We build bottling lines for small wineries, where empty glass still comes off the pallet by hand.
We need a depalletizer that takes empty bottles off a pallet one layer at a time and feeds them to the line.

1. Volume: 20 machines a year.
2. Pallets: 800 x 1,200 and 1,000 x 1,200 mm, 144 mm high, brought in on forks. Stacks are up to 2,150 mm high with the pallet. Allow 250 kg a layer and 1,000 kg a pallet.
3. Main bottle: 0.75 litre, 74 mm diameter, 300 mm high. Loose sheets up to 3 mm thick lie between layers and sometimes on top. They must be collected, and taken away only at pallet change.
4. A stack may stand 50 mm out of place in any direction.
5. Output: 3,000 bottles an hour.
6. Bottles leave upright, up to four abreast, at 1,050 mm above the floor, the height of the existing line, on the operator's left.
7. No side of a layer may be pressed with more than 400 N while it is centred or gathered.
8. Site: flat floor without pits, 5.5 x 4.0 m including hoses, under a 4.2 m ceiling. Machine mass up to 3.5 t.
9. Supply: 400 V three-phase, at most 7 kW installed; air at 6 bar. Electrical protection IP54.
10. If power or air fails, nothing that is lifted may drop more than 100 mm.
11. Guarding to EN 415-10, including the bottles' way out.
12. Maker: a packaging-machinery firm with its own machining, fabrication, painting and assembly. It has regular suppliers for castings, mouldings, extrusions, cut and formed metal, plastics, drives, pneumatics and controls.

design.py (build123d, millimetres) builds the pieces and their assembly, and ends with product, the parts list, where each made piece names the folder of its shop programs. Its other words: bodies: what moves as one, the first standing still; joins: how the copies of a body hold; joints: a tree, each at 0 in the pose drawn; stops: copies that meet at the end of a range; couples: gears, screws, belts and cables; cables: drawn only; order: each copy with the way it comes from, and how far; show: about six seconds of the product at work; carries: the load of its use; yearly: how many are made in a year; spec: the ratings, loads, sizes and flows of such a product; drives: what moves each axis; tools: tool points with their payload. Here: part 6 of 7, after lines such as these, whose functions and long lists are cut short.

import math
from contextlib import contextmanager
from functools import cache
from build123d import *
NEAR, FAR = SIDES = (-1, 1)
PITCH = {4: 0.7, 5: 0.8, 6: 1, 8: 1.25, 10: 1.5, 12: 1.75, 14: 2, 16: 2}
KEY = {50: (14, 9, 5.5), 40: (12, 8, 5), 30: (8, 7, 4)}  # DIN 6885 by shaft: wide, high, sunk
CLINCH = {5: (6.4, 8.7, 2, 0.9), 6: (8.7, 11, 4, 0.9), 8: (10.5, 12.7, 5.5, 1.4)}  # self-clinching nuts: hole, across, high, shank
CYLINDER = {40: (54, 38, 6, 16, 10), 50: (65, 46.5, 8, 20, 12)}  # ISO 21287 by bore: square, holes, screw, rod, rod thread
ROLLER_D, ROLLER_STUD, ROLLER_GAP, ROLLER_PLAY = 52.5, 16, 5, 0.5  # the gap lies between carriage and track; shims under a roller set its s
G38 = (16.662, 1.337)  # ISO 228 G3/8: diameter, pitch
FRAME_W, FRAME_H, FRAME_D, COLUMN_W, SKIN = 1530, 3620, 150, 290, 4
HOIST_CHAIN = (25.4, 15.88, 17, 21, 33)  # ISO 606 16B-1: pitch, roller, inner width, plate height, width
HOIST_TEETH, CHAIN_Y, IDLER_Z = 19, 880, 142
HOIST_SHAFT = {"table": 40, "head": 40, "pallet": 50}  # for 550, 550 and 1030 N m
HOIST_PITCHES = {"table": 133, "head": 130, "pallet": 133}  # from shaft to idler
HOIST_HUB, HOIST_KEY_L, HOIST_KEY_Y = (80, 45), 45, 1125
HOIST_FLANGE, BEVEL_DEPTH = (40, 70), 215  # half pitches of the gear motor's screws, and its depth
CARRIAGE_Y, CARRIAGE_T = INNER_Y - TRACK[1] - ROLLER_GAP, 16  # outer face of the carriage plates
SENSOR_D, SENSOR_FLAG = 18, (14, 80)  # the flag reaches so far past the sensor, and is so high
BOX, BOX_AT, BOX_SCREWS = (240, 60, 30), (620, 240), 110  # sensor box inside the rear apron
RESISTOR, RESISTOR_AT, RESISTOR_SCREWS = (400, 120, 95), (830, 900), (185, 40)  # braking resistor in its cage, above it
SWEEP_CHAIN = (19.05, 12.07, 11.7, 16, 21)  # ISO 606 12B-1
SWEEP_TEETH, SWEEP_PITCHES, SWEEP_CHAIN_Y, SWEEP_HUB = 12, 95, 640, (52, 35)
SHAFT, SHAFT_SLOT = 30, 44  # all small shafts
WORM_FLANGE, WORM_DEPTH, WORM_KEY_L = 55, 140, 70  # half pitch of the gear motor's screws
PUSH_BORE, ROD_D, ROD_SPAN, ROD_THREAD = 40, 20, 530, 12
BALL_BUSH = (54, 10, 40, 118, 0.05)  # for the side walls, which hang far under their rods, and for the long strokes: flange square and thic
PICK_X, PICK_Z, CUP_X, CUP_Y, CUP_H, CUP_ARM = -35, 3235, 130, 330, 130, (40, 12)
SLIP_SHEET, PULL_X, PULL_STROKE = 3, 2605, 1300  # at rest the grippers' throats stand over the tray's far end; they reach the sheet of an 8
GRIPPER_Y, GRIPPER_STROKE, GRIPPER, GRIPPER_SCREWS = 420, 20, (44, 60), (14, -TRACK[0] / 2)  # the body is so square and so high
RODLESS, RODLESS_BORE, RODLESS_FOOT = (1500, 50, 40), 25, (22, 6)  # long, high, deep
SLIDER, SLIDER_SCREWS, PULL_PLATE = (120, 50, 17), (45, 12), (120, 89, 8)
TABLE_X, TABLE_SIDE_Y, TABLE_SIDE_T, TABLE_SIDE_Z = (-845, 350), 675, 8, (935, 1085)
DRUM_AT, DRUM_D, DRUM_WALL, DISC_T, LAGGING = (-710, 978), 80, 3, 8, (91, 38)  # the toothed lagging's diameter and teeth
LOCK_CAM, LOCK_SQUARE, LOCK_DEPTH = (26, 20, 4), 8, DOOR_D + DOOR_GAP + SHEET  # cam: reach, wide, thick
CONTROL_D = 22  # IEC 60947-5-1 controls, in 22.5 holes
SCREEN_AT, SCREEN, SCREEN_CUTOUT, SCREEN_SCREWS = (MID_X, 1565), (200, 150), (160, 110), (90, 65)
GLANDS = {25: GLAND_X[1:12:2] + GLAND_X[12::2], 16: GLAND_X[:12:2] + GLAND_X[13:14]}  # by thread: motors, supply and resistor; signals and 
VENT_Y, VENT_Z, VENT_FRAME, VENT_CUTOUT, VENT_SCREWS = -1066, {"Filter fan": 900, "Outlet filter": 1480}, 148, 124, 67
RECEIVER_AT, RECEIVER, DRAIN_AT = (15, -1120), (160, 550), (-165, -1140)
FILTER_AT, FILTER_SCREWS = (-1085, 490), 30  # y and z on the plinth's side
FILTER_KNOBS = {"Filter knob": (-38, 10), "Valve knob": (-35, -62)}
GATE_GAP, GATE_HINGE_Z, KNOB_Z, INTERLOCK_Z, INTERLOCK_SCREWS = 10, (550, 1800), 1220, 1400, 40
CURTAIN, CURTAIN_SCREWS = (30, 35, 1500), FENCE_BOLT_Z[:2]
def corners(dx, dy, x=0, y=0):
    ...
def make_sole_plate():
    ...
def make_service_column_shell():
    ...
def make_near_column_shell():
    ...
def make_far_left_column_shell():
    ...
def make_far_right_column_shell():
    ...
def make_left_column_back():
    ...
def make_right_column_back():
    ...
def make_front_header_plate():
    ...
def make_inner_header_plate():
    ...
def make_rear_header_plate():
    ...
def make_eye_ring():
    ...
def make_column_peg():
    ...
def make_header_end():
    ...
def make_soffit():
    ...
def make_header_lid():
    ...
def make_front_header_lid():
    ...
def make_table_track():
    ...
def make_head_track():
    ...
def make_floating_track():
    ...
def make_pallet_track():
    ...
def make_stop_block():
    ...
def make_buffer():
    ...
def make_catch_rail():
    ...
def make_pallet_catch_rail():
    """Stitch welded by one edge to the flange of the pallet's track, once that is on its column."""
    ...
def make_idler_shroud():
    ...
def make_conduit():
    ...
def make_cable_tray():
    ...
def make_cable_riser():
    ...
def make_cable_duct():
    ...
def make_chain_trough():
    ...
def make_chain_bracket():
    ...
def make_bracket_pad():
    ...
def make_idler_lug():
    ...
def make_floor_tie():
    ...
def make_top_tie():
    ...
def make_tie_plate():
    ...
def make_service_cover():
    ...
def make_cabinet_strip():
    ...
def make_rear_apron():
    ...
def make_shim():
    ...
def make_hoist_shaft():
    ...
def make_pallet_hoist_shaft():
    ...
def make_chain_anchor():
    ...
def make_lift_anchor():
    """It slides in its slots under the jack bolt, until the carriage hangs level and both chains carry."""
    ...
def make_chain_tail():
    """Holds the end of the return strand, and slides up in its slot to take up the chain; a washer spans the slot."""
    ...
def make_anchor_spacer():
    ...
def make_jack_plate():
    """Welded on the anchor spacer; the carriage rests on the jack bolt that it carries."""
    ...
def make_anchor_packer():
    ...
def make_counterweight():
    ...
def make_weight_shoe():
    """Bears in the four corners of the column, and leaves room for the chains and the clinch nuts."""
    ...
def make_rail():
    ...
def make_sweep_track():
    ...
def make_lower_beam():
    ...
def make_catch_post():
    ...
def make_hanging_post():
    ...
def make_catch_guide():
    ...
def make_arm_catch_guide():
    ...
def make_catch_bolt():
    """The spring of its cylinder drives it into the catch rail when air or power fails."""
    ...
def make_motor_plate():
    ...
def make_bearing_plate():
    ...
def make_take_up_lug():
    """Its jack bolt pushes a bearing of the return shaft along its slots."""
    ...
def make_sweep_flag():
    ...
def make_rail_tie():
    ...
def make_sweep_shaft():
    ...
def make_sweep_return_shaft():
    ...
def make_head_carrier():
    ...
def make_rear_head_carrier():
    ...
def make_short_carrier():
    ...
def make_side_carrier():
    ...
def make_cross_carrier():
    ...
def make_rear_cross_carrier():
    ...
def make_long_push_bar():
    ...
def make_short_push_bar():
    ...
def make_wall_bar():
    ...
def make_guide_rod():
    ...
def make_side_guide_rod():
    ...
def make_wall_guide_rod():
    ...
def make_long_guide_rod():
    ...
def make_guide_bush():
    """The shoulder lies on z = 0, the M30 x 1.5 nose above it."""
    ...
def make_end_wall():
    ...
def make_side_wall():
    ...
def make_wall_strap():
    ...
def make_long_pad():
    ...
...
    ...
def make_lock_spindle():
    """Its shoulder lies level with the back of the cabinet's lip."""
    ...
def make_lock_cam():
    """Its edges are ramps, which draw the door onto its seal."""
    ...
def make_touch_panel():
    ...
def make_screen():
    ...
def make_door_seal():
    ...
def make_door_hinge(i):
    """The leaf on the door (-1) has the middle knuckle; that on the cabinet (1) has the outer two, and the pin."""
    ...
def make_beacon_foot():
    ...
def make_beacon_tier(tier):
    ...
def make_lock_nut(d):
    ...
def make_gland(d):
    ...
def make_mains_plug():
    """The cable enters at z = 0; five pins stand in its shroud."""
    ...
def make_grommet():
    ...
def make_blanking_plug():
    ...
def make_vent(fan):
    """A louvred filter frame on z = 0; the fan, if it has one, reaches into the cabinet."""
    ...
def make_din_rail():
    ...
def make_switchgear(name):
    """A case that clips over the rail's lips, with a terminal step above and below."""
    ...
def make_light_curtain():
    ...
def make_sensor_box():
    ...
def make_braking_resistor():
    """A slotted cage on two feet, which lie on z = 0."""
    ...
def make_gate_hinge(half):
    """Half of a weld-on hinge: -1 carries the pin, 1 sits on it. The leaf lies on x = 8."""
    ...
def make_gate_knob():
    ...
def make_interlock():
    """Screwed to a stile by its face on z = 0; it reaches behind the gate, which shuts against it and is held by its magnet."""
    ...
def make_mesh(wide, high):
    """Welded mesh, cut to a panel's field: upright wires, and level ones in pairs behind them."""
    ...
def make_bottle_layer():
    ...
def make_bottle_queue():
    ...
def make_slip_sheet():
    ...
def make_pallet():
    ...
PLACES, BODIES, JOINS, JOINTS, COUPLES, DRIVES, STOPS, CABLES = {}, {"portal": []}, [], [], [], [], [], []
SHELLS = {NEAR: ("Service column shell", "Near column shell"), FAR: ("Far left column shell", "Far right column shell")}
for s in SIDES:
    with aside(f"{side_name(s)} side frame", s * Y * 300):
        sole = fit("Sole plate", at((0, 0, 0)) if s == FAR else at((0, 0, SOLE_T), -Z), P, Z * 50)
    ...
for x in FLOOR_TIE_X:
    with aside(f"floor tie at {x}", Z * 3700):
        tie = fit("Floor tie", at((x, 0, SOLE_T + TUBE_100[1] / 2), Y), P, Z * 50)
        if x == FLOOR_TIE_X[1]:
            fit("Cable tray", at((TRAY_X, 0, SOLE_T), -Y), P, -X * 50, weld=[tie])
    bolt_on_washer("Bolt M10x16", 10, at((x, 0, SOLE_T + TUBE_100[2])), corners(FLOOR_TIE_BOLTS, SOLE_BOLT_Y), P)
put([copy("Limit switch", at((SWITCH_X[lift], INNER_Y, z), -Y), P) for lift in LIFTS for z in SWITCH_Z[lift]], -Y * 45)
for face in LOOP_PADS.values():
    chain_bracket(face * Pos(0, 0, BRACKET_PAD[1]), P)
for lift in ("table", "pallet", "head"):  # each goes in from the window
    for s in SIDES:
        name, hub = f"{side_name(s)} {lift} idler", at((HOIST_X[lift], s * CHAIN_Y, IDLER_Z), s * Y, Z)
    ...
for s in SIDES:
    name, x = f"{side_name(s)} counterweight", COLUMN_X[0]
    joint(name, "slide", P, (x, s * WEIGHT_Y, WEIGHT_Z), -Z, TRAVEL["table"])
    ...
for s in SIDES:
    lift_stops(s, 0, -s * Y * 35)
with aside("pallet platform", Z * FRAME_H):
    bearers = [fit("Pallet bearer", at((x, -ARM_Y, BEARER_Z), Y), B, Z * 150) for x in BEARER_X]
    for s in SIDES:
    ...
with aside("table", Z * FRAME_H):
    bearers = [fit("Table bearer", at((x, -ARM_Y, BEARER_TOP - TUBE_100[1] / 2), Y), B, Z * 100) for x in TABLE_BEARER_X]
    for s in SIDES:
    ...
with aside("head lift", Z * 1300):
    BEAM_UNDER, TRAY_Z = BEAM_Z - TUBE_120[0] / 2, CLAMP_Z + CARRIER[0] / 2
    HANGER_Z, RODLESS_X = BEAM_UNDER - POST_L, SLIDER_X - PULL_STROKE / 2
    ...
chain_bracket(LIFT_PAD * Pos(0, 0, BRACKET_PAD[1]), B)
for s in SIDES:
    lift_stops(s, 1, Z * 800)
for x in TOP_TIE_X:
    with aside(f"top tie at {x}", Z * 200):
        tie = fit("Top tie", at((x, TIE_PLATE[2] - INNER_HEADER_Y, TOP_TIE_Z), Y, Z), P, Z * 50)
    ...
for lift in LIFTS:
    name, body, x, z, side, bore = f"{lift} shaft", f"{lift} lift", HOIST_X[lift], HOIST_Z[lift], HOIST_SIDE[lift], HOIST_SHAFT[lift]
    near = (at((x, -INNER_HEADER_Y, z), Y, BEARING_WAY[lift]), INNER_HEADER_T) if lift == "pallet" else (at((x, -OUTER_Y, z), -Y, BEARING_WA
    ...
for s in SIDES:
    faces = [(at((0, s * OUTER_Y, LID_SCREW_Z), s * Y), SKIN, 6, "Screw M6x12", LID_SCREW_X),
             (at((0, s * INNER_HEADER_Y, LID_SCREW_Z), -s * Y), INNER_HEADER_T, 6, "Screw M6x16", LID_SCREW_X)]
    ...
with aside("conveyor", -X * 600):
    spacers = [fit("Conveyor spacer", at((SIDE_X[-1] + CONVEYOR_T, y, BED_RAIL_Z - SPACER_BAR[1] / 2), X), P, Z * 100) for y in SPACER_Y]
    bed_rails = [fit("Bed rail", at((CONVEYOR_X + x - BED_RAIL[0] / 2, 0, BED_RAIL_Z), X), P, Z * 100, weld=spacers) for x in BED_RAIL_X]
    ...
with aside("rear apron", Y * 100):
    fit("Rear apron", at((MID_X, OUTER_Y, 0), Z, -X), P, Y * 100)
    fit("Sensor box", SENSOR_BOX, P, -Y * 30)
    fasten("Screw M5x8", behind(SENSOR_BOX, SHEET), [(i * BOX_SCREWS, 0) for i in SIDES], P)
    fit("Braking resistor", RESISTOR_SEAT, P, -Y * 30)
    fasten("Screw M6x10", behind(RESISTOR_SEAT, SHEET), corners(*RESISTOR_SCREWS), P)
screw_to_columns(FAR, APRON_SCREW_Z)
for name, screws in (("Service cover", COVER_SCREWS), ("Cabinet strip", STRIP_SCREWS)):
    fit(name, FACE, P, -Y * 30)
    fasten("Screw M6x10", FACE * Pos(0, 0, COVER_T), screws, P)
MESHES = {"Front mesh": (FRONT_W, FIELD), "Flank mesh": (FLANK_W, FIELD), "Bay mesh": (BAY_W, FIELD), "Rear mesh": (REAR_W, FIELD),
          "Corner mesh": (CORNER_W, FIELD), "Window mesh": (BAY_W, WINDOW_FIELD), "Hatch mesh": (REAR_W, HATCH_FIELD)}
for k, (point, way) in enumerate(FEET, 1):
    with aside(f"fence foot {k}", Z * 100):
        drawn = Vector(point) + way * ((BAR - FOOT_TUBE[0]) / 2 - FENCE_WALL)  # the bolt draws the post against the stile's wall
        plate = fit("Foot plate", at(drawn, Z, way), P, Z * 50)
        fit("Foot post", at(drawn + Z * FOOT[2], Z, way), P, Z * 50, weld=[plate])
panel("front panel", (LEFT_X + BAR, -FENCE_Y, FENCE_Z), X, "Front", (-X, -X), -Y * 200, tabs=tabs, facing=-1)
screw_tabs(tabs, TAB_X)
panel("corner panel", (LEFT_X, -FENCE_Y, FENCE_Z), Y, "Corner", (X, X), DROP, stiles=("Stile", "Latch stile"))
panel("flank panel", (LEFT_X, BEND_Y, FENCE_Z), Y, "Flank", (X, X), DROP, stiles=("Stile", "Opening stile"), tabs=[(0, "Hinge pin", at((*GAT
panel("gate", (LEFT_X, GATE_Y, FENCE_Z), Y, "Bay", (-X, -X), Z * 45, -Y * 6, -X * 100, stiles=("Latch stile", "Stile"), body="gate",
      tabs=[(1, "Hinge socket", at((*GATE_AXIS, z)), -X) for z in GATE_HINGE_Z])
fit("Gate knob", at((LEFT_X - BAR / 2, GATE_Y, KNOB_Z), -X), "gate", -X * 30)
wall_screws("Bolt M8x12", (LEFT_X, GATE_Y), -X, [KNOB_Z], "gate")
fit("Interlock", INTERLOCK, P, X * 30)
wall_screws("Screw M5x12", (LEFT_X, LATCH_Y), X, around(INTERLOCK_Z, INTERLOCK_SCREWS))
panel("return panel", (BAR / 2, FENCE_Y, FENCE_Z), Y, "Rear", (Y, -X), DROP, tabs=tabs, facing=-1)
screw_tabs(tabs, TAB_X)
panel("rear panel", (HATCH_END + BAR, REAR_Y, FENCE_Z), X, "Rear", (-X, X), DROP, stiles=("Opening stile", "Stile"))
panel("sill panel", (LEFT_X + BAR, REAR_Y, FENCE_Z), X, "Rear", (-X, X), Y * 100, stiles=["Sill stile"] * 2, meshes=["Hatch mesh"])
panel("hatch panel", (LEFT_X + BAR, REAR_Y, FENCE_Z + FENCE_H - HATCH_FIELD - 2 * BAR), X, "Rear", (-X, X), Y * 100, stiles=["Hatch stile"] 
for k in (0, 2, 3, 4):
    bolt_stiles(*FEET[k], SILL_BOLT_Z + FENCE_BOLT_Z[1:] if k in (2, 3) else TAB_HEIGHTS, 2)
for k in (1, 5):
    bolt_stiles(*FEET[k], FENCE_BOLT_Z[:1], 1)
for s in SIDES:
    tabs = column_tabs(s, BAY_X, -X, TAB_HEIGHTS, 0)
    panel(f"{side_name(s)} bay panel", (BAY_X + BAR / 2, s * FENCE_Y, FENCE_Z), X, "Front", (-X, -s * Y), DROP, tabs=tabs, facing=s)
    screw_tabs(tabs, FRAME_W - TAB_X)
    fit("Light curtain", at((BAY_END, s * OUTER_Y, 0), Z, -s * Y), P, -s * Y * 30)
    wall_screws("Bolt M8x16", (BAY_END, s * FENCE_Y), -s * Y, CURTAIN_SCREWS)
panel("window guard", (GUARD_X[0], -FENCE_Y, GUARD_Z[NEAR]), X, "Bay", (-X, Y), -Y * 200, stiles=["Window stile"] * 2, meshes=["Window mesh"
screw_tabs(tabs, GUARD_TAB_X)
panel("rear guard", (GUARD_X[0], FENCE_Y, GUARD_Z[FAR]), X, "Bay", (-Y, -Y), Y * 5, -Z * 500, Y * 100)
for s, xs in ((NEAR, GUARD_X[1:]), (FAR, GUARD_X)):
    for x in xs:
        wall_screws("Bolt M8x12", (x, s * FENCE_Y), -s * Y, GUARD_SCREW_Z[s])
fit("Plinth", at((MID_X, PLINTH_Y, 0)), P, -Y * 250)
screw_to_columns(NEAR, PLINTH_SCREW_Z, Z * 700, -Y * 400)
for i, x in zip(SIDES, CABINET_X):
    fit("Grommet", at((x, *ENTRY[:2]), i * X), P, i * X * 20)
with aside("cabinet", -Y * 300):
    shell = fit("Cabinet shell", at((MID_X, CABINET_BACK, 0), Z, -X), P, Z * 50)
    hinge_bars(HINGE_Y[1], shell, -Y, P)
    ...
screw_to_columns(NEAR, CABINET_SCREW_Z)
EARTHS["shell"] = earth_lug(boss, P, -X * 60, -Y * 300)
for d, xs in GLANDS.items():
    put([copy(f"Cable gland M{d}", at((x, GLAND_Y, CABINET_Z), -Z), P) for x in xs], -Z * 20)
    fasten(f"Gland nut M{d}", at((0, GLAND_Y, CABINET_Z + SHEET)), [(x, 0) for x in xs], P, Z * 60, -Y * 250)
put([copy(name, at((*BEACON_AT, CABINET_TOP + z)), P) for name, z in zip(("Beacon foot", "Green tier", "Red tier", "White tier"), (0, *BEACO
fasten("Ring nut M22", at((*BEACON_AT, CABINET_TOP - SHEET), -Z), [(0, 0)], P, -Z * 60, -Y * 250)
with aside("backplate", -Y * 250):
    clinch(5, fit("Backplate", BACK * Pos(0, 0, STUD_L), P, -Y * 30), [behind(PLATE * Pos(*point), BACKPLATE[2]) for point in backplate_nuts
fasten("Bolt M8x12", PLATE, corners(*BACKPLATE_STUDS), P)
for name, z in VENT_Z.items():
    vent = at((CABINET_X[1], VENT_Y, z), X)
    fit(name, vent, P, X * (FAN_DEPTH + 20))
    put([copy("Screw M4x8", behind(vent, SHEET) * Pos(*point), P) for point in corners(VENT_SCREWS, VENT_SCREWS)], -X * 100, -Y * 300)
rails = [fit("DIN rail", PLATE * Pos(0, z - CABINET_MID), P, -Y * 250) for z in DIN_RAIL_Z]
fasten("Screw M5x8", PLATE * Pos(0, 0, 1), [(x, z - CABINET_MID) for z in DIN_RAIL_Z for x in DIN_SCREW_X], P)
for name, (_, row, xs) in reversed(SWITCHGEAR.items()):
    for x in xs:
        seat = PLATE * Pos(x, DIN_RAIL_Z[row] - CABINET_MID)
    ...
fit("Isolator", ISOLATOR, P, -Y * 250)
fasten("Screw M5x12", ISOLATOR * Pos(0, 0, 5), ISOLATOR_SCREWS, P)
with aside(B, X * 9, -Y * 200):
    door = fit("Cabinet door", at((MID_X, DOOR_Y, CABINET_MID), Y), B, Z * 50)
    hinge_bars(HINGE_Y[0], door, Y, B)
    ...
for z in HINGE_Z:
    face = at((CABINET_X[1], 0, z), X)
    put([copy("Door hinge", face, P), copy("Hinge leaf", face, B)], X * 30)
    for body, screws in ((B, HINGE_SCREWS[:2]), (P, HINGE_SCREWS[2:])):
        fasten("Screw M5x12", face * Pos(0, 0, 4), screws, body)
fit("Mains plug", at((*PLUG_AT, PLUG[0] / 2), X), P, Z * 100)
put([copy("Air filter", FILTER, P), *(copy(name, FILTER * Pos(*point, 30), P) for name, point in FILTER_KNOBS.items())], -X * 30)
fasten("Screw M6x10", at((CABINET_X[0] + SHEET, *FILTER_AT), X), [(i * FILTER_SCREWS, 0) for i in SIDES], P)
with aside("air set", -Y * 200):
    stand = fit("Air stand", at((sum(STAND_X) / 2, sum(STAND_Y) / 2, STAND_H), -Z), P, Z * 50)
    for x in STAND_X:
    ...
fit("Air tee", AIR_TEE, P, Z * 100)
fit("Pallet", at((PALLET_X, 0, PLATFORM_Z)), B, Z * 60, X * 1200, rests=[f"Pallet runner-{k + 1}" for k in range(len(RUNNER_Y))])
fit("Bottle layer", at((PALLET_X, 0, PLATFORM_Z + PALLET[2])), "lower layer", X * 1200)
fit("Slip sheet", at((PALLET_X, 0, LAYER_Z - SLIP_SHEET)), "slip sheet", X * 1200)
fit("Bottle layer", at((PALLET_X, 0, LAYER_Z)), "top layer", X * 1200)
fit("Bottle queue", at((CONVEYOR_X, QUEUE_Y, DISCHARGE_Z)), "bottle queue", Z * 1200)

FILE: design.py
def placed(name, piece):
    return [place * piece for place in PLACES[name]]


if __name__ == "__main__":
    assembly = Compound(children=[
        *placed("Sole plate", make_sole_plate()),  # Sole plate
        *placed("Idler lug", make_idler_lug()),  # Idler lug
        *placed("Earth boss", make_earth_boss()),  # Earth boss
        *placed("Service column shell", make_service_column_shell()),  # Service column shell
        *placed("Left column back", make_left_column_back()),  # Left column back
        *placed("Near column shell", make_near_column_shell()),  # Near column shell
        *placed("Right column back", make_right_column_back()),  # Right column back
        *placed("Front header plate", make_front_header_plate()),  # Front header plate
        *placed("Inner header plate", make_inner_header_plate()),  # Inner header plate
        *placed("Soffit", make_soffit()),  # Soffit
        *placed("Header end", make_header_end()),  # Header end
        *placed("Catch rail", make_catch_rail()),  # Catch rail
        *placed("Table track", make_table_track()),  # Table track
        *placed("Head track", make_head_track()),  # Head track
        *placed("Pallet track", make_pallet_track()),  # Pallet track
        *placed("Floating track", make_floating_track()),  # Floating track
        *placed("Pallet catch rail", make_pallet_catch_rail()),  # Pallet catch rail
        *placed("Idler shroud", make_idler_shroud()),  # Idler shroud
        *placed("Eye ring", make_eye_ring()),  # Eye ring
        *placed("Column peg", make_column_peg()),  # Column peg
        *placed("Conduit", make_conduit()),  # Conduit
        *placed("Cable duct", make_cable_duct()),  # Cable duct
        *placed("Earth lug", make_earth_lug()),  # Earth lug
        *placed("Toothed washer", make_toothed_washer()),  # Toothed washer
        *placed("Far left column shell", make_far_left_column_shell()),  # Far left column shell
        *placed("Far right column shell", make_far_right_column_shell()),  # Far right column shell
        *placed("Rear header plate", make_rear_header_plate()),  # Rear header plate
        *placed("Cable riser", make_cable_riser()),  # Cable riser
        *placed("Floor tie", make_floor_tie()),  # Floor tie
        *placed("Cable tray", make_cable_tray()),  # Cable tray
        *placed("Limit switch", make_sensor()),  # Limit switch
        *placed("Idler", make_idler()),  # Idler
        *placed("Idler ring", make_idler_ring()),  # Idler ring
        *placed("Blanking plug", make_blanking_plug()),  # Blanking plug
        *placed("Counterweight", make_counterweight()),  # Counterweight
        *placed("Weight shoe", make_weight_shoe()),  # Weight shoe
        *placed("Anchor packer", make_anchor_packer()),  # Anchor packer
        *placed("Chain anchor", make_chain_anchor()),  # Chain anchor
        *placed("Stop block", make_stop_block()),  # Stop block
        *placed("Buffer", make_buffer()),  # Buffer
        *placed("Pallet bearer", make_pallet_bearer()),  # Pallet bearer
        *placed("Pallet arm", make_pallet_arm()),  # Pallet arm
        *placed("Arm rib", make_arm_rib()),  # Arm rib
        *placed("Guide stand", make_guide_stand()),  # Guide stand
        *placed("Pallet guide", make_pallet_guide()),  # Pallet guide
        *placed("Arm catch guide", make_arm_catch_guide()),  # Arm catch guide
        *placed("Pallet runner", make_pallet_runner()),  # Pallet runner
        *placed("Pallet stop", make_pallet_stop()),  # Pallet stop
        *placed("Track roller", make_track_roller()),  # Track roller
        *placed("Table bearer", make_table_bearer()),  # Table bearer
        *placed("Deck track", make_deck_track()),  # Deck track
        *placed("Table arm", make_table_arm()),  # Table arm
        *placed("Cylinder lug", make_cylinder_lug()),  # Cylinder lug
        *placed("Valve plate", make_valve_plate()),  # Valve plate
        *placed("Valve terminal", make_valve_terminal()),  # Valve terminal
        *placed("Chain bracket", make_chain_bracket()),  # Chain bracket
        *placed("Cylinder 50x150", make_cylinder(50, 150)),  # Cylinder 50x150
        *placed("Piston rod 50x150", make_piston_rod(50, 150)),  # Piston rod 50x150
        *placed("Deck tube", make_deck_tube()),  # Deck tube
        *placed("Nose beam", make_nose_beam()),  # Nose beam
        *placed("Nose bar", make_nose_bar()),  # Nose bar
        *placed("Deck side", make_deck_side()),  # Deck side
        *placed("Push lug", make_push_lug()),  # Push lug
        *placed("Bed", make_bed()),  # Bed
        *placed("Belt guide", make_belt_guide()),  # Belt guide
        *placed("Dead plate", make_dead_plate()),  # Dead plate
        *placed("Drum drive shaft", make_drum_drive_shaft()),  # Drum drive shaft
        *placed("Drum tube", make_drum_tube()),  # Drum tube
        *placed("Drum disc", make_drum_disc()),  # Drum disc
        *placed("Drum lagging", make_drum_lagging()),  # Drum lagging
        *placed("Belt roller", make_belt_roller()),  # Belt roller
        *placed("Roller spindle", make_roller_spindle()),  # Roller spindle
        *placed("Bearing 30", make_flange_bearing(SHAFT)),  # Bearing 30
        *placed("Bearing 30 ring", make_bearing_ring(SHAFT)),  # Bearing 30 ring
        *placed("Table belt", make_belt()),  # Table belt
        *placed("Side panel", make_side_panel()),  # Side panel
        *placed("Roller nut", make_nut(ROLLER_STUD, thin=True)),  # Roller nut
        *placed("Worm gear motor", make_worm_gear_motor()),  # Worm gear motor
        *placed("Worm gear motor output", make_hollow_shaft(SHAFT, WORM_DEPTH)),  # Worm gear motor output
        *placed("Cross carrier", make_cross_carrier()),  # Cross carrier
        *placed("Rear cross carrier", make_rear_cross_carrier()),  # Rear cross carrier
        *placed("Tray tie", make_tray_tie()),  # Tray tie
        *placed("Tray hanger", make_tray_hanger()),  # Tray hanger
        *placed("Side carrier", make_side_carrier()),  # Side carrier
        *placed("Sheet tray", make_sheet_tray()),  # Sheet tray
        *placed("Take-up lug", make_take_up_lug()),  # Take-up lug
        *placed("Short carrier", make_short_carrier()),  # Short carrier
        *placed("Hanger", make_post()),  # Hanger
        *placed("Lower beam", make_lower_beam()),  # Lower beam
        *placed("Catch post", make_catch_post()),  # Catch post
        *placed("Hanging post", make_hanging_post()),  # Hanging post
        *placed("Rail", make_rail()),  # Rail
        *placed("Sweep track", make_sweep_track()),  # Sweep track
        *placed("Motor plate", make_motor_plate()),  # Motor plate
        *placed("Bearing plate", make_bearing_plate()),  # Bearing plate
        *placed("Rail tie", make_rail_tie()),  # Rail tie
        *placed("Chain trough", make_chain_trough()),  # Chain trough
        *placed("Sensor tab", make_sensor_tab()),  # Sensor tab
        *placed("Bracket pad", make_bracket_pad()),  # Bracket pad
        *placed("Photocell", make_sensor()),  # Photocell
        *placed("Guide bush", make_guide_bush()),  # Guide bush
        *placed("Cylinder 40x50", make_cylinder(40, 50)),  # Cylinder 40x50
        *placed("Piston rod 40x50", make_piston_rod(40, 50)),  # Piston rod 40x50
        *placed("Long push bar", make_long_push_bar()),  # Long push bar
        *placed("Long pad", make_long_pad()),  # Long pad
        *placed("Long flare", make_long_flare()),  # Long flare
        *placed("Rear flare", make_rear_flare()),  # Rear flare
        *placed("Short flare", make_short_flare()),  # Short flare
        *placed("Guide rod", make_guide_rod()),  # Guide rod
        *placed("Cylinder 40x300", make_cylinder(40, 300)),  # Cylinder 40x300
        *placed("Piston rod 40x300", make_piston_rod(40, 300)),  # Piston rod 40x300
        *placed("Sheet gripper", make_sheet_gripper()),  # Sheet gripper
        *placed("Gripper jaw", make_gripper_jaw()),  # Gripper jaw
        *placed("Long guide rod", make_long_guide_rod()),  # Long guide rod
        *placed("Cylinder 40x100", make_cylinder(40, 100)),  # Cylinder 40x100
        *placed("Piston rod 40x100", make_piston_rod(40, 100)),  # Piston rod 40x100
        *placed("Side guide rod", make_side_guide_rod()),  # Side guide rod
        *placed("Rodless cylinder", make_rodless_cylinder()),  # Rodless cylinder
        *placed("Slider", make_slider()),  # Slider
        *placed("Puller bar", make_puller_bar()),  # Puller bar
        *placed("Puller plate", make_puller_plate()),  # Puller plate
        *placed("Short push bar", make_short_push_bar()),  # Short push bar
        *placed("Short pad", make_short_pad()),  # Short pad
        *placed("Catch guide", make_catch_guide()),  # Catch guide
        *placed("Cylinder 40x10", make_cylinder(40, 10)),  # Cylinder 40x10
        *placed("Piston rod 40x10", make_piston_rod(40, 10)),  # Piston rod 40x10

        *placed("Catch bolt", make_catch_bolt()),  # Catch bolt
        *placed("Head carrier", make_head_carrier()),  # Head carrier
        *placed("Rear head carrier", make_rear_head_carrier()),  # Rear head carrier
        *placed("Post", make_post()),  # Post
        *placed("Head end tube", make_head_end_tube()),  # Head end tube
        *placed("Head side tube", make_head_side_tube()),  # Head side tube
        *placed("Head cheek", make_head_cheek()),  # Head cheek
        *placed("Roller boss", make_roller_boss()),  # Roller boss
        *placed("Drag boss", make_drag_boss()),  # Drag boss
        *placed("Drag link", make_drag_link()),  # Drag link
        *placed("Sweep flag", make_sweep_flag()),  # Sweep flag
        *placed("Cup arm", make_cup_arm()),  # Cup arm
        *placed("Suction cup", make_suction_cup()),  # Suction cup
        *placed("End wall", make_end_wall()),  # End wall
        *placed("Wall bar", make_wall_bar()),  # Wall bar
        *placed("Side wall", make_side_wall()),  # Side wall
        *placed("Wall strap", make_wall_strap()),  # Wall strap
        *placed("Ball bush", make_ball_bush()),  # Ball bush
        *placed("Wall guide rod", make_wall_guide_rod()),  # Wall guide rod
        *placed("Sweep shaft", make_sweep_shaft()),  # Sweep shaft
        *placed("Sweep sprocket", make_sprocket(SWEEP_CHAIN, SWEEP_TEETH, SHAFT, SWEEP_HUB, 6)),  # Sweep sprocket
        *placed("Sweep return shaft", make_sweep_return_shaft()),  # Sweep return shaft
        *placed("Sweep chain", make_chain(SWEEP_CHAIN, SWEEP_TEETH, SWEEP_PITCHES)),  # Sweep chain
        *placed("Top tie", make_top_tie()),  # Top tie
        *placed("Tie plate", make_tie_plate()),  # Tie plate
        *placed("Bearing 40", make_flange_bearing(HOIST_SHAFT["table"])),  # Bearing 40
        *placed("Bearing 40 ring", make_bearing_ring(HOIST_SHAFT["table"])),  # Bearing 40 ring
        *placed("Hoist sprocket", make_sprocket(HOIST_CHAIN, HOIST_TEETH, HOIST_SHAFT["table"], HOIST_HUB, 8)),  # Hoist sprocket
        *placed("Hoist shaft", make_hoist_shaft()),  # Hoist shaft
        *placed("Anchor spacer", make_anchor_spacer()),  # Anchor spacer
        *placed("Jack plate", make_jack_plate()),  # Jack plate
        *placed("Lift anchor", make_lift_anchor()),  # Lift anchor
        *placed("Chain tail", make_chain_tail()),  # Chain tail
        *placed("Hoist chain", make_chain(HOIST_CHAIN, HOIST_TEETH, HOIST_PITCHES["table"])),  # Hoist chain
        *placed("Hoist gear motor", make_bevel_gear_motor(HOIST_SHAFT["table"])),  # Hoist gear motor
        *placed("Hoist gear motor output", make_hollow_shaft(HOIST_SHAFT["table"], BEVEL_DEPTH)),  # Hoist gear motor output
        *placed("Head chain", make_chain(HOIST_CHAIN, HOIST_TEETH, HOIST_PITCHES["head"])),  # Head chain
        *placed("Bearing 50", make_flange_bearing(HOIST_SHAFT["pallet"])),  # Bearing 50
        *placed("Bearing 50 ring", make_bearing_ring(HOIST_SHAFT["pallet"])),  # Bearing 50 ring
        *placed("Pallet sprocket", make_sprocket(HOIST_CHAIN, HOIST_TEETH, HOIST_SHAFT["pallet"], HOIST_HUB, 8)),  # Pallet sprocket
        *placed("Pallet hoist shaft", make_pallet_hoist_shaft()),  # Pallet hoist shaft
        *placed("Pallet gear motor", make_bevel_gear_motor(HOIST_SHAFT["pallet"])),  # Pallet gear motor
        *placed("Pallet gear motor output", make_hollow_shaft(HOIST_SHAFT["pallet"], BEVEL_DEPTH)),  # Pallet gear motor output
        *placed("Header lid", make_header_lid()),  # Header lid
        *placed("Front header lid", make_front_header_lid()),  # Front header lid
        *placed("Conveyor spacer", make_conveyor_spacer()),  # Conveyor spacer
        *placed("Bed rail", make_bed_rail()),  # Bed rail
        *placed("Return bar", make_return_bar()),  # Return bar
        *placed("Bearing pad", make_bearing_pad()),  # Bearing pad
        *placed("Conveyor end", make_conveyor_end()),  # Conveyor end
        *placed("Conveyor side", make_conveyor_side()),  # Conveyor side
        *placed("Drive guard", make_drive_guard()),  # Drive guard
        *placed("Conveyor leg", make_conveyor_leg()),  # Conveyor leg
        *placed("Leg brace", make_leg_brace()),  # Leg brace
        *placed("Leg cap", make_leg_cap()),  # Leg cap
        *placed("Guide post", make_guide_post()),  # Guide post
        *placed("Outer guide", make_outer_guide()),  # Outer guide
        *placed("Inner guide", make_inner_guide()),  # Inner guide
        *placed("Stub guide", make_stub_guide()),  # Stub guide
        *placed("End post", make_end_post()),  # End post
        *placed("End guide", make_end_guide()),  # End guide
        *placed("Levelling foot", make_levelling_foot()),  # Levelling foot
        *placed("Foot nut", make_nut(16, thin=True)),  # Foot nut
        *placed("Wear strip", make_wear_strip()),  # Wear strip
        *placed("Slat sprocket", make_slat_sprocket()),  # Slat sprocket
        *placed("Conveyor drive shaft", make_conveyor_drive_shaft()),  # Conveyor drive shaft
        *placed("Conveyor tail shaft", make_conveyor_tail_shaft()),  # Conveyor tail shaft
        *placed("Slat chains", make_slat_chains()),  # Slat chains
        *placed("Tunnel", make_tunnel()),  # Tunnel
        *placed("Tunnel collar", make_tunnel_collar()),  # Tunnel collar
        *placed("Rear apron", make_rear_apron()),  # Rear apron
        *placed("Shim", make_shim()),  # Shim
        *placed("Sensor box", make_sensor_box()),  # Sensor box
        *placed("Braking resistor", make_braking_resistor()),  # Braking resistor
        *placed("Service cover", make_service_cover()),  # Service cover
        *placed("Cabinet strip", make_cabinet_strip()),  # Cabinet strip
        *placed("Foot plate", make_foot_plate()),  # Foot plate
        *placed("Foot post", make_foot_post()),  # Foot post
        *placed("Stile", make_stile()),  # Stile
        *placed("Front rail", make_front_rail()),  # Front rail
        *placed("Front mesh", make_mesh(*MESHES["Front mesh"])),  # Front mesh
        *placed("Fence tab", make_fence_tab()),  # Fence tab
        *placed("Latch stile", make_latch_stile()),  # Latch stile
        *placed("Corner rail", make_corner_rail()),  # Corner rail
        *placed("Corner mesh", make_mesh(*MESHES["Corner mesh"])),  # Corner mesh
        *placed("Opening stile", make_opening_stile()),  # Opening stile
        *placed("Flank rail", make_flank_rail()),  # Flank rail
        *placed("Flank mesh", make_mesh(*MESHES["Flank mesh"])),  # Flank mesh
        *placed("Hinge pin", make_gate_hinge(-1)),  # Hinge pin
        *placed("Bay rail", make_bay_rail()),  # Bay rail
        *placed("Bay mesh", make_mesh(*MESHES["Bay mesh"])),  # Bay mesh
        *placed("Hinge socket", make_gate_hinge(1)),  # Hinge socket
        *placed("Gate knob", make_gate_knob()),  # Gate knob
        *placed("Interlock", make_interlock()),  # Interlock
        *placed("Rear rail", make_rear_rail()),  # Rear rail
        *placed("Rear mesh", make_mesh(*MESHES["Rear mesh"])),  # Rear mesh
        *placed("Sill stile", make_sill_stile()),  # Sill stile
        *placed("Hatch mesh", make_mesh(*MESHES["Hatch mesh"])),  # Hatch mesh
        *placed("Hatch stile", make_hatch_stile()),  # Hatch stile
        *placed("Light curtain", make_light_curtain()),  # Light curtain
        *placed("Window stile", make_window_stile()),  # Window stile
        *placed("Window mesh", make_mesh(*MESHES["Window mesh"])),  # Window mesh
        *placed("Plinth", make_plinth()),  # Plinth
        *placed("Grommet", make_grommet()),  # Grommet
        *placed("Cabinet shell", make_cabinet_shell()),  # Cabinet shell
        *placed("Hinge bar", make_hinge_bar()),  # Hinge bar
        *placed("Backplate boss", make_backplate_boss()),  # Backplate boss
        *placed("Cabinet floor", make_cabinet_floor()),  # Cabinet floor
        *placed("Cabinet roof", make_cabinet_roof()),  # Cabinet roof
        *placed("Cabinet lip", make_cabinet_lip()),  # Cabinet lip
        *placed("Level rim", make_level_rim()),  # Level rim
        *placed("Upright rim", make_upright_rim()),  # Upright rim
        *placed("Cable gland M25", make_gland(25)),  # Cable gland M25
        *placed("Gland nut M25", make_lock_nut(25)),  # Gland nut M25
        *placed("Cable gland M16", make_gland(16)),  # Cable gland M16
        *placed("Gland nut M16", make_lock_nut(16)),  # Gland nut M16
        *placed("Beacon foot", make_beacon_foot()),  # Beacon foot
        *placed("Green tier", make_beacon_tier(1)),  # Green tier
        *placed("Red tier", make_beacon_tier(2)),  # Red tier
        *placed("White tier", make_beacon_tier(3)),  # White tier
        *placed("Ring nut M22", make_lock_nut(CONTROL_D)),  # Ring nut M22
        *placed("Backplate", make_backplate()),  # Backplate
        *placed("Filter fan", make_vent(fan=True)),  # Filter fan
        *placed("Outlet filter", make_vent(fan=False)),  # Outlet filter
        *placed("DIN rail", make_din_rail()),  # DIN rail
        *placed("End clamp", make_switchgear("End clamp")),  # End clamp
        *placed("Earth bar", make_switchgear("Earth bar")),  # Earth bar
        *placed("Terminal block", make_switchgear("Terminal block")),  # Terminal block
        *placed("Small inverter", make_switchgear("Small inverter")),  # Small inverter
        *placed("Hoist inverter", make_switchgear("Hoist inverter")),  # Hoist inverter
        *placed("Brake relay", make_switchgear("Brake relay")),  # Brake relay
        *placed("Safety relay", make_switchgear("Safety relay")),  # Safety relay
        *placed("IO module", make_switchgear("IO module")),  # IO module
        *placed("PLC", make_switchgear("PLC")),  # PLC
        *placed("Power supply", make_switchgear("Power supply")),  # Power supply
        *placed("Circuit protector", make_switchgear("Circuit protector")),  # Circuit protector
        *placed("Contactor", make_switchgear("Contactor")),  # Contactor
        *placed("Breaker", make_switchgear("Breaker")),  # Breaker
        *placed("Isolator", make_isolator()),  # Isolator
        *placed("Cabinet door", make_cabinet_door()),  # Cabinet door
        *placed("Door seal", make_door_seal()),  # Door seal
        *placed("Selector", make_push_button(selector=True)),  # Selector
        *placed("Contact block", make_contact_block()),  # Contact block
        *placed("Blue button", make_push_button()),  # Blue button
        *placed("Green button", make_push_button()),  # Green button
        *placed("Red button", make_push_button()),  # Red button
        *placed("White button", make_push_button()),  # White button
        *placed("Stop button", make_stop_button()),  # Stop button
        *placed("Stop plate", make_yellow_plate(square=False)),  # Stop plate
        *placed("Isolator handle", make_isolator_handle()),  # Isolator handle
        *placed("Isolator plate", make_yellow_plate(square=True)),  # Isolator plate
        *placed("Door lock", make_door_lock()),  # Door lock
        *placed("Lock spindle", make_lock_spindle()),  # Lock spindle
        *placed("Lock cam", make_lock_cam()),  # Lock cam
        *placed("Touch panel", make_touch_panel()),  # Touch panel
        *placed("Screen", make_screen()),  # Screen
        *placed("Door hinge", make_door_hinge(1)),  # Door hinge
        *placed("Hinge leaf", make_door_hinge(-1)),  # Hinge leaf
        *placed("Mains plug", make_mains_plug()),  # Mains plug
        *placed("Air filter", make_air_filter()),  # Air filter
        *placed("Filter knob", make_stem_knob(56, 80)),  # Filter knob
        *placed("Valve knob", make_stem_knob(46, 55)),  # Valve knob
        *placed("Air stand", make_air_stand()),  # Air stand
        *placed("Stand foot", make_stand_foot()),  # Stand foot
        *placed("Receiver", make_receiver()),  # Receiver
        *placed("Drain valve", make_drain_valve()),  # Drain valve
        *placed("Regulator", make_regulator()),  # Regulator
        *placed("Regulator knob", make_knob(34, 60)),  # Regulator knob
        *placed("Gauge", make_knob(42, 18)),  # Gauge
        *placed("Air tee", make_air_tee()),  # Air tee
        *placed("Pallet", make_pallet()),  # Pallet
        *placed("Bottle layer", make_bottle_layer()),  # Bottle layer
        *placed("Slip sheet", make_slip_sheet()),  # Slip sheet
        *placed("Bottle queue", make_bottle_queue()),  # Bottle queue
        *placed("Bolt M8x12", make_bolt(8, 12)),  # Bolt M8x12
        *placed("Bolt M8x16", make_bolt(8, 16)),  # Bolt M8x16
        *placed("Bolt M8x20", make_bolt(8, 20)),  # Bolt M8x20
        *placed("Bolt M8x25", make_bolt(8, 25)),  # Bolt M8x25
        *placed("Bolt M10x16", make_bolt(10, 16)),  # Bolt M10x16
        *placed("Bolt M10x20", make_bolt(10, 20)),  # Bolt M10x20
        *placed("Bolt M10x25", make_bolt(10, 25)),  # Bolt M10x25
        *placed("Bolt M10x50", make_bolt(10, 50)),  # Bolt M10x50
        *placed("Bolt M12x20", make_bolt(12, 20)),  # Bolt M12x20
        *placed("Bolt M12x30", make_bolt(12, 30)),  # Bolt M12x30
        *placed("Bolt M12x35", make_bolt(12, 35)),  # Bolt M12x35
        *placed("Bolt M12x45", make_bolt(12, 45)),  # Bolt M12x45
        *placed("Bolt M12x50", make_bolt(12, 50)),  # Bolt M12x50
        *placed("Bolt M12x100", make_bolt(12, 100)),  # Bolt M12x100
        *placed("Bolt M14x25", make_bolt(14, 25)),  # Bolt M14x25
        *placed("Bolt M14x35", make_bolt(14, 35)),  # Bolt M14x35
        *placed("Bolt M14x40", make_bolt(14, 40)),  # Bolt M14x40
        *placed("Bolt M16x40", make_bolt(16, 40)),  # Bolt M16x40
        *placed("Cap screw M16x55", make_cap_screw(16, 55)),  # Cap screw M16x55
        *placed("Clinch nut M5", make_clinch_nut(5)),  # Clinch nut M5
        *placed("Clinch nut M6", make_clinch_nut(6)),  # Clinch nut M6
        *placed("Clinch nut M8", make_clinch_nut(8)),  # Clinch nut M8
        *placed("Key 8x35", make_key(SHAFT, 35)),  # Key 8x35
        *placed("Key 8x70", make_key(SHAFT, 70)),  # Key 8x70
        *placed("Key 8x360", make_key(SHAFT, 360)),  # Key 8x360
        *placed("Key 12x45", make_key(HOIST_SHAFT["table"], 45)),  # Key 12x45
        *placed("Key 12x90", make_key(HOIST_SHAFT["table"], 90)),  # Key 12x90
        *placed("Key 14x45", make_key(HOIST_SHAFT["pallet"], 45)),  # Key 14x45
        *placed("Key 14x90", make_key(HOIST_SHAFT["pallet"], 90)),  # Key 14x90
        *placed("Nut M8", make_nut(8)),  # Nut M8
        *placed("Nut M10", make_nut(10)),  # Nut M10
        *placed("Nut M12", make_nut(12)),  # Nut M12
        *placed("Nut M14", make_nut(14)),  # Nut M14
        *placed("Nut M16", make_nut(16)),  # Nut M16
        *placed("Screw M4x8", make_button_screw(4, 8)),  # Screw M4x8
        *placed("Screw M5x8", make_button_screw(5, 8)),  # Screw M5x8
        *placed("Screw M5x12", make_button_screw(5, 12)),  # Screw M5x12
        *placed("Screw M5x16", make_button_screw(5, 16)),  # Screw M5x16
        *placed("Screw M6x8", make_button_screw(6, 8)),  # Screw M6x8
        *placed("Screw M6x10", make_button_screw(6, 10)),  # Screw M6x10
        *placed("Screw M6x12", make_button_screw(6, 12)),  # Screw M6x12
        *placed("Screw M6x16", make_button_screw(6, 16)),  # Screw M6x16
        *placed("Screw M6x20", make_button_screw(6, 20)),  # Screw M6x20
        *placed("Screw M6x60", make_button_screw(6, 60)),  # Screw M6x60
        *placed("Screw M8x20", make_button_screw(8, 20)),  # Screw M8x20
        *placed("Set screw M6x6", make_set_screw(6, 6)),  # Set screw M6x6
        *placed("Set screw M6x8", make_set_screw(6, 8)),  # Set screw M6x8
        *placed("Set screw M8x12", make_set_screw(8, 12)),  # Set screw M8x12
        *placed("Set screw M8x16", make_set_screw(8, 16)),  # Set screw M8x16
        *placed("Washer M8", make_washer(8)),  # Washer M8
        *placed("Washer M10", make_washer(10)),  # Washer M10
        *placed("Washer M12", make_washer(12)),  # Washer M12
    ])

# ================================================================ what each piece is
STEEL, S355, SHEET_STEEL, STAINLESS, SHAFTING = "mild steel S235", "structural steel S355", "steel DC01", "stainless steel 304", "steel C45"
DARK, LIGHT, YELLOW = "#55555a paint", "#8e8e8a paint", "#e0b81e paint"
GUIDE_RODS = ["Guide rod", "Side guide rod", "Long guide rod", "Wall guide rod"]
MADE = {
    (STEEL, DARK): ["Sole plate", "Idler lug", *SHELLS[NEAR], *SHELLS[FAR], "Left column back", "Right column back", "Front header plate", "Inner header plate",
                    "Rear header plate", "Soffit", "Header end", "Header lid", "Front header lid", "Catch rail", "Floor tie", "Top tie", "Tie plate", "Counterweight", "Pallet bearer", "Pallet runner",
                    "Pallet stop", "Foot plate", "Foot post", "Backplate boss", "Hinge bar", "Upright rim", "Level rim",
                    "Idler shroud", "Eye ring", "Column peg", "Conduit", "Arm rib", "Guide stand", "Pallet guide"],
    (S355, DARK): ["Table track", "Head track", "Floating track", "Pallet track", "Pallet catch rail", "Pallet arm"],
    (SHEET_STEEL, DARK): ["Service cover", "Cabinet strip", "Rear apron", "Plinth", "Cabinet shell", "Cabinet floor", "Cabinet roof", "Cabinet lip", "Cabinet door", "Cable tray", "Cable riser",
                          "Cable duct"],
    (SHEET_STEEL, LIGHT): ["Chain trough", "Sheet tray"],
    (STEEL, LIGHT): ["Table bearer", "Cylinder lug", "Valve plate", "Deck tube", "Deck side", "Push lug", "Cross carrier", "Short carrier", "Head carrier", "Side carrier", "Hanger", "Post",
                     "Lower beam", "Rail", "Motor plate", "Bearing plate", "Rail tie", "Head end tube", "Head side tube", "Head cheek", "Roller boss", "Drag boss", "Drag link",
                     "Chain bracket", "Bracket pad", "Nose beam", "Tray tie", "Tray hanger", "Take-up lug", "Sweep flag", "Puller bar", "Puller plate", "Drum tube", "Drum disc",
                     "Rear cross carrier", "Rear head carrier"],
    (S355, LIGHT): ["Deck track", "Sweep track", "Table arm", "Catch post", "Hanging post", "Drum drive shaft"],
    (STEEL, YELLOW): ["Stile", "Latch stile", "Opening stile", "Sill stile", "Window stile", "Hatch stile", "Front rail", "Flank rail", "Bay rail", "Rear rail", "Corner rail", "Fence tab"],
    (STEEL, "zinc steel"): ["Anchor spacer", "Jack plate", "Anchor packer", "Stop block", "Catch guide", "Arm catch guide"],
    (S355, "zinc steel"): ["Chain anchor", "Lift anchor", "Chain tail"],
    ("galvanised steel DX51D", "zinc steel"): ["Backplate", "Shim"],
    (SHAFTING, DARK): ["Hoist shaft", "Pallet hoist shaft"],
    (SHAFTING, LIGHT): ["Sweep shaft", "Sweep return shaft"],
    ("alloy steel 42CrMo4", "blackened steel"): ["Catch bolt"],
    ("hardened shaft steel", "steel"): GUIDE_RODS,
    ("phosphor bronze", "bronze"): ["Guide bush"],
    (STAINLESS, "stainless steel"): ["Long push bar", "Short push bar", "Long flare", "Rear flare", "Short flare", "Wall bar", "End wall", "Side wall", "Wall strap", "Cup arm", "Sensor tab", "Bed",
                                     "Belt guide", "Dead plate", "Side panel", "Conveyor side", "Conveyor spacer", "Conveyor end", "Drive guard", "Conveyor leg", "Leg brace", "Leg cap",
                                     "Guide post", "End post", "Outer guide", "Inner guide", "End guide", "Conveyor drive shaft", "Conveyor tail shaft", "Air stand", "Stand foot", "Earth boss",
                                     "Bed rail", "Return bar", "Bearing pad", "Stub guide", "Tunnel", "Tunnel collar"],
    ("acetal (POM)", "white plastic"): ["Weight shoe"],
    ("rubber NBR", "black rubber"): ["Long pad", "Short pad", "Buffer"],
}
SAME_SHAPE = {"Hanger": "Post"}


def thread(male, d, start, end, pitch=None):
    return {"male": male, "d": d, "pitch": pitch or PITCH.get(d, 1.5), "from": list(start), "to": list(end)}


def stud(d, start, end, pitch=None):
    return [thread(True, d, (0, 0, start), (0, 0, end), pitch)]


def tapped(d, points, start, end, pitch=None):
    return [thread(False, d, (*point, start), (*point, end), pitch) for point in points]


def bought(name, material, finish, grams=None, threads=None):
    return {"bought": name, "material": material, "finish": finish, **({"grams": grams} if grams else {}), **({"threads": threads} if threads else {})}


def standard(name):
    """Screws are 8.8 or better, and all that turn or shake go in with threadlocker."""
    kind, _, size = name.rpartition(" ")
    if kind == "Key":
        wide, length = size.split("x")
        return bought(f"parallel key DIN 6885 A {wide} x {dict(k[:2] for k in KEY.values())[int(wide)]} x {length}", SHAFTING, "steel")
    norm = {"Bolt": "ISO4017", "Screw": "ISO7380", "Cap screw": "ISO4762", "Set screw": "ISO4026", "Nut": "ISO4032", "Clinch nut": "CLINCH", "Washer": "ISO7089"}[kind]
    return {"bought": f"{norm} {size}", "finish": "zinc steel"}


def set_screw_hole(d, bore, hub, height):
    return [thread(False, d, (key_top(bore), 0, height), (hub[0] / 2, 0, height))]


CENTRE, ALU, GREY, BLACK = [(0, 0)], "aluminium", "#b4b6b4 plastic", "black plastic"
WORM = "worm gear motor with 5 N m spring brake and encoder, 400 V 0.55 kW 1400 rpm, ratio 30, hollow shaft 30"
BEVEL = "helical-bevel gear motor with 30 N m spring brake and encoder, 400 V 1.5 kW 1400 rpm, ratio {}, hollow shaft {}"
BEVELS = {"Hoist gear motor": (60, HOIST_SHAFT["table"], 48000, 1800), "Pallet gear motor": (112, HOIST_SHAFT["pallet"], 62000, 2500)}  # ratio, bore, grams of case and output
LOCK, HINGE = "quarter-turn lock with detent and gasket", "screw-on cabinet hinge 50 x 56"
BEACON, PANEL, FRL = "stack light 24 V 3 W, three tiers", "colour touch panel 5.7 inch, 24 V 8 W", "lockable, venting shut-off valve and filter-regulator G3/8, 10 bar"
CLAMP, IDLER, REGULATOR_SET = "pneumatic clamp cylinder 25 x 20 with rubber-faced jaw, spring opened", "idler sprocket 16B-1, 19 teeth, on a sealed ball bearing", "pressure regulator G3/8 with gauge"
PULLER = f"guided rodless pneumatic cylinder {RODLESS_BORE} x {PULL_STROKE} with holding brake and reed switches"
ROLLER = "stainless conveyor roller 60 x 1320 on sealed ball bearings, spindle 20 tapped M10"
STEM = stud(CONTROL_D, 0, -14)
BOUGHT = {
    "Limit switch": bought("inductive proximity sensor M18 with angled lead, range 12 mm, 24 V", "brass", "nickel", 40, stud(SENSOR_D, 0, -SKIN, 1)),
    "Photocell": bought("laser photoelectric sensor M18 with background suppression, range 1.5 m, 24 V", "brass", "nickel", 40, stud(SENSOR_D, 0, -SKIN, 1)),
    "Idler": bought(IDLER, SHAFTING, "blackened steel"), "Idler ring": bought(IDLER, "bearing steel 100Cr6", "steel"),
    **{name: bought(f"sprocket 16B-1, 19 teeth, bore {bore} with keyway", SHAFTING, "blackened steel", threads=set_screw_hole(8, bore, HOIST_HUB, HOIST_HUB[1] / 2))
       for name, bore in (("Hoist sprocket", HOIST_SHAFT["table"]), ("Pallet sprocket", HOIST_SHAFT["pallet"]))},
    "Sweep sprocket": bought("sprocket 12B-1, 12 teeth, bore 30 with keyway", SHAFTING, "blackened steel", threads=set_screw_hole(6, SHAFT, SWEEP_HUB, SWEEP_HUB[1] / 2)),
    "Slat sprocket": bought("slat chain sprocket, 21 teeth, bore 30 with keyway", "PA6", BLACK, threads=set_screw_hole(6, SHAFT, SWEEP_HUB, 23)),
    "Hoist chain": bought("roller chain ISO 606 16B-1, 7.24 m", SHAFTING, "blackened steel", 19500),
    "Head chain": bought("roller chain ISO 606 16B-1, 7.09 m", SHAFTING, "blackened steel", 19100),
    "Sweep chain": bought("roller chain ISO 606 12B-1, 3.85 m", SHAFTING, "blackened steel", 4400),
    "Slat chains": bought("slat chain 88.9 x 38.1, four lanes of 6.1 m", "acetal (POM)", "#8a8478 plastic", 21000),
    "Wear strip": bought("clip-on wear strip PE-UHMW 20 x 12 for a 6 mm bar", "HDPE", "white plastic"),
    "Table belt": bought("flat-top mat chain of hinged modules, low-friction acetal, pitch 8, 6 thick, 1320 wide", "acetal (POM)", "#8a8478 plastic", 16000),
    "Nose bar": bought("nose bar R3 for an 8 mm mat belt, oil-filled PA, 264 long", "PA6", BLACK),
    "Drum lagging": bought(f"profiled PU lagging for an 8 mm mat belt, {LAGGING[1]} teeth, for an 80 tube", "TPU", "#2a62a8 plastic"),
    "Belt roller": bought(ROLLER, STAINLESS, "stainless steel", 5900),
    "Roller spindle": bought(ROLLER, STAINLESS, "stainless steel", 3300, [thread(False, 10, (0, 0, i * TABLE_SIDE_Y), (0, 0, i * (TABLE_SIDE_Y - 20))) for i in SIDES]),
    "Ball bush": bought("flanged tandem linear ball bush 20, sealed, 118 long", ALU, ALU, 480, tapped(6, corners(*[CYLINDER[PUSH_BORE][1] / 2] * 2), 0, -BALL_BUSH[1])),
    "Rodless cylinder": bought(PULLER, ALU, ALU, 4300), "Slider": bought(PULLER, ALU, ALU, 700, tapped(6, corners(*SLIDER_SCREWS), SLIDER[2], SLIDER[2] - 14)),
    "Braking resistor": bought("braking resistor 100 ohm 1 kW in a touch-proof cage, with thermostat", STEEL, "zinc steel", 3500, tapped(6, corners(*RESISTOR_SCREWS), 0, 12)),
    "Track roller": bought("combined radial and axial track roller 52.5, stud M16 x 1.5", "bearing steel 100Cr6", "steel", threads=stud(ROLLER_STUD, 0, -CARRIAGE_T, 1.5)),
    "Roller nut": {"bought": "ISO4035 M16x1.5", "finish": "zinc steel"}, "Foot nut": {"bought": "ISO4035 M16", "finish": "stainless steel"},
    "Clinch nut M8": bought("self-clinching nut M8", STEEL, "zinc steel", threads=tapped(8, CENTRE, CLINCH[8][2], -CLINCH[8][3])),
    "Worm gear motor": bought(WORM, ALU, "#a9aaa6 paint", 18000, tapped(8, corners(WORM_FLANGE, WORM_FLANGE), 0, 12)), "Worm gear motor output": bought(WORM, SHAFTING, "blackened steel", 950),
    **{name: bought(BEVEL.format(ratio, bore), "cast iron", "#a9aaa6 paint", grams, tapped(12, corners(*HOIST_FLANGE), 0, 16)) for name, (ratio, bore, grams, _) in BEVELS.items()},
    **{f"{name} output": bought(BEVEL.format(ratio, bore), SHAFTING, "blackened steel", grams) for name, (ratio, bore, _, grams) in BEVELS.items()},
    "Sheet gripper": bought(CLAMP, ALU, ALU, 320, [thread(False, 5, *((x, i * GRIPPER_SCREWS[0], GRIPPER_SCREWS[1]) for x in (GRIPPER[0], GRIPPER[0] - 10))) for i in SIDES]),
    "Gripper jaw": bought(CLAMP, STAINLESS, "stainless steel", 120),
    "Suction cup": bought("suction cup 110 with ejector and vacuum check valve, stud M12", "PVC", "#5f7fc0 plastic", threads=stud(12, 0, CUP_ARM[1])),
    "Valve terminal": bought("valve terminal, eight 5/2 solenoid valves 24 V in two pressure zones, with flow controls, pilot check valves and fieldbus node", ALU, GREY, 1400),
    "Air tee": bought("push-in tee for 14 mm hose, with an 8 mm branch", "PA6", BLACK, 45), "Earth lug": bought("cable lug M8, 10 mm2", "copper", "tin"),
    "Toothed washer": bought("toothed lock washer DIN 6798, 8.4", "spring steel", "zinc steel"), "Blanking plug": bought("blanking plug for a 26 hole", "HDPE", "#55555a plastic"),
    "Levelling foot": bought("levelling foot M16", STAINLESS, "stainless steel", threads=stud(16, 24, 110)),
    **{f"Cable gland M{d}": bought(f"cable gland M{d}", "PA6", GREY, threads=stud(d, 0, -10, 1.5)) for d in GLANDS},
    **{f"Gland nut M{d}": bought(f"lock nut M{d} x 1.5", "PA6", GREY, threads=tapped(d, CENTRE, 0, 5, 1.5)) for d in GLANDS},
    "Mains plug": bought("mains plug IEC 60309, 400 V 32 A, five poles", "PA6", "#c02020 plastic", 330),
    "Grommet": bought("grommet for a 40 hole", "rubber EPDM", "black rubber"), "Washer M8": bought("large washer ISO 7093, 8.4 x 24", STEEL, "zinc steel"),
    **{name: bought(kind, "ABS", GREY, grams, tapped(4, corners(VENT_SCREWS, VENT_SCREWS), 0, 7))
       for name, kind, grams in (("Filter fan", "filter fan 24 V 5 W, 60 m3/h", 550), ("Outlet filter", "outlet filter 148 x 148", 160))},
    "Beacon foot": bought(BEACON, "PC", "white plastic", 180, STEM), "Ring nut M22": bought("lock nut M22 x 1.5", "brass", "nickel", threads=tapped(CONTROL_D, CENTRE, 0, 5)),
    **{f"{colour} tier": bought(BEACON, "PC", f"{shade} plastic", 90) for colour, shade in (("Green", "#18a050"), ("Red", "#c02030"), ("White", "#e8e4e4"))},
    **{f"{colour} button": bought(f"{colour.lower()} illuminated push button head 22 mm", "PC", f"{shade} plastic", threads=STEM)
       for colour, shade in (("Blue", "#3060e0"), ("Green", "#30c070"), ("Red", "#a02028"), ("White", "#c8c8c8"))},
    "Selector": bought("selector head 22 mm", "PA6", BLACK, threads=STEM),
    "Stop button": bought("emergency stop head 40 mm with yellow plate", "PA6", "#d02020 plastic", threads=STEM), "Stop plate": bought("emergency stop head 40 mm with yellow plate", "PA6", "#e8c020 plastic"),
    "Isolator handle": bought("isolator handle, red on yellow", "PA6", "#c02020 plastic", threads=STEM), "Isolator plate": bought("isolator handle, red on yellow", "PA6", "#e8b020 plastic"),
    "Isolator": bought("main switch, three poles, 400 V 32 A, with terminal covers and extension shaft", "PA6", GREY, 260),
    "Contact block": bought("contact block 24 V for 22 mm heads", "PA6", BLACK, 40, tapped(CONTROL_D, CENTRE, 0, 15)),
    "Door lock": bought(LOCK, "zinc", BLACK, threads=STEM), "Lock cam": bought("cam for a quarter-turn lock, 8 mm square", STEEL, "zinc steel"),
    "Lock spindle": bought(LOCK, "zinc", BLACK, threads=tapped(6, CENTRE, 0.5 - LOCK_CAM[2] - LOCK_DEPTH, 13 - LOCK_CAM[2] - LOCK_DEPTH)),
    "Door seal": bought("self-adhesive soft foam strip 12 x 7.5", "foam", "black rubber"), "Door hinge": bought(HINGE, "zinc", BLACK), "Hinge leaf": bought(HINGE, "zinc", BLACK),
    "Earth bar": bought("protective earth bar, twelve terminals 16 mm2, on a rail foot", "brass", "brass", 260),
    "Touch panel": bought(PANEL, "ABS", "#8c8884 plastic", 850, tapped(4, corners(*SCREEN_SCREWS), 0, 7)), "Screen": bought(PANEL, "glass", "#b4dcf4 plastic", 38),
    "DIN rail": bought("top-hat rail EN 60715 35 x 7.5", STEEL, "zinc steel"),
    **{name: bought(kind, "PA6", finish, grams) for name, kind, finish, grams in (
        ("Breaker", "motor circuit breaker, three poles, 400 V, set from 2 to 10 A", "white plastic", 350), ("Contactor", "contactor 400 V 25 A, coil 24 V", GREY, 420),
        ("Power supply", "power supply 400 V to 24 V 10 A", GREY, 900), ("PLC", "PLC 24 V with fieldbus master", "#4a5560 plastic", 480),
        ("IO module", "PLC module 24 V, 16 inputs and 16 outputs", "#4a5560 plastic", 310), ("Safety relay", "two-channel safety relay 24 V", "#e8c020 plastic", 350),
        ("Brake relay", "brake contactor with rectifier, 400 V 2 A, coil 24 V", GREY, 140),
        ("Hoist inverter", "frequency inverter 400 V 1.5 kW 4.1 A with fieldbus, brake chopper and safe torque off", "#30343a plastic", 1500),
        ("Small inverter", "frequency inverter 400 V 0.75 kW 2.3 A with fieldbus and safe torque off", "#30343a plastic", 1100),
        ("End clamp", "screw-on end clamp for top-hat rail", GREY, 12), ("Terminal block", "row of 40 terminals 2.5 mm2", GREY, 400),
        ("Circuit protector", "electronic circuit protector 24 V, four channels of 1 to 4 A", GREY, 170))},
    "Light curtain": bought("safety light curtain 1500 mm, 24 V", ALU, YELLOW, 2300, [thread(False, 8, (0, 0, z), (16, 0, z)) for z in CURTAIN_SCREWS]),
    "Air filter": bought(FRL, ALU, "#9a9690 paint", 1100, [thread(False, 6, (0, i * FILTER_SCREWS, 0), (-14, i * FILTER_SCREWS, 0)) for i in SIDES]
                         + tapped(12, FILTER_KNOBS.values(), 30, 16)),
    "Filter knob": bought(FRL, "PA6", "#2a62a8 plastic", 90, stud(12, 0, -12)), "Valve knob": bought(FRL, "PA6", "#2a62a8 plastic", 50, stud(12, 0, -12)),
    "Receiver": bought("air receiver 9 litres, 11 bar, with drain cock and relief valve", STAINLESS, "stainless steel", 6500, stud(12, 0, -20) + tapped(G38[0], [(-52, 0)], RECEIVER[1], RECEIVER[1] - 14, G38[1])),
    "Regulator": bought(REGULATOR_SET, ALU, "#505050 paint", 350, stud(G38[0], 0, -12, G38[1])),
    "Regulator knob": bought(REGULATOR_SET, "PA6", "#2a62a8 plastic", 30), "Gauge": bought(REGULATOR_SET, "ABS", "white plastic", 40),
    "Drain valve": bought("soft-start and dump valve G3/8, solenoid 24 V", ALU, "#6a6458 paint", 1800, [thread(False, G38[0], (-75, 0, 92), (-63, 0, 92), G38[1]), *stud(12, 0, -20)]),
    "Sensor box": bought("fieldbus input box 24 V, ten M12 sockets", "PA6", BLACK, 350, tapped(5, [(i * BOX_SCREWS, 0) for i in SIDES], 0, 10)),
    "Interlock": bought("guard interlock 24 V with holding magnet, two channels", "PA6", "#c02020 plastic", 420, tapped(5, [(0, i * INTERLOCK_SCREWS / 2) for i in SIDES], 0, 12)),
    "Hinge pin": bought("weld-on hinge 16 x 100, pin half", STEEL, YELLOW), "Hinge socket": bought("weld-on hinge 16 x 100, socket half", STEEL, YELLOW),
    "Gate knob": bought("cylindrical knob 40, M8", "PA6", BLACK, threads=tapped(8, CENTRE, 0, 16)),
    "Pallet": {**bought("industrial pallet 1000 x 1200", "spruce", "spruce", 30000), "prop": True},
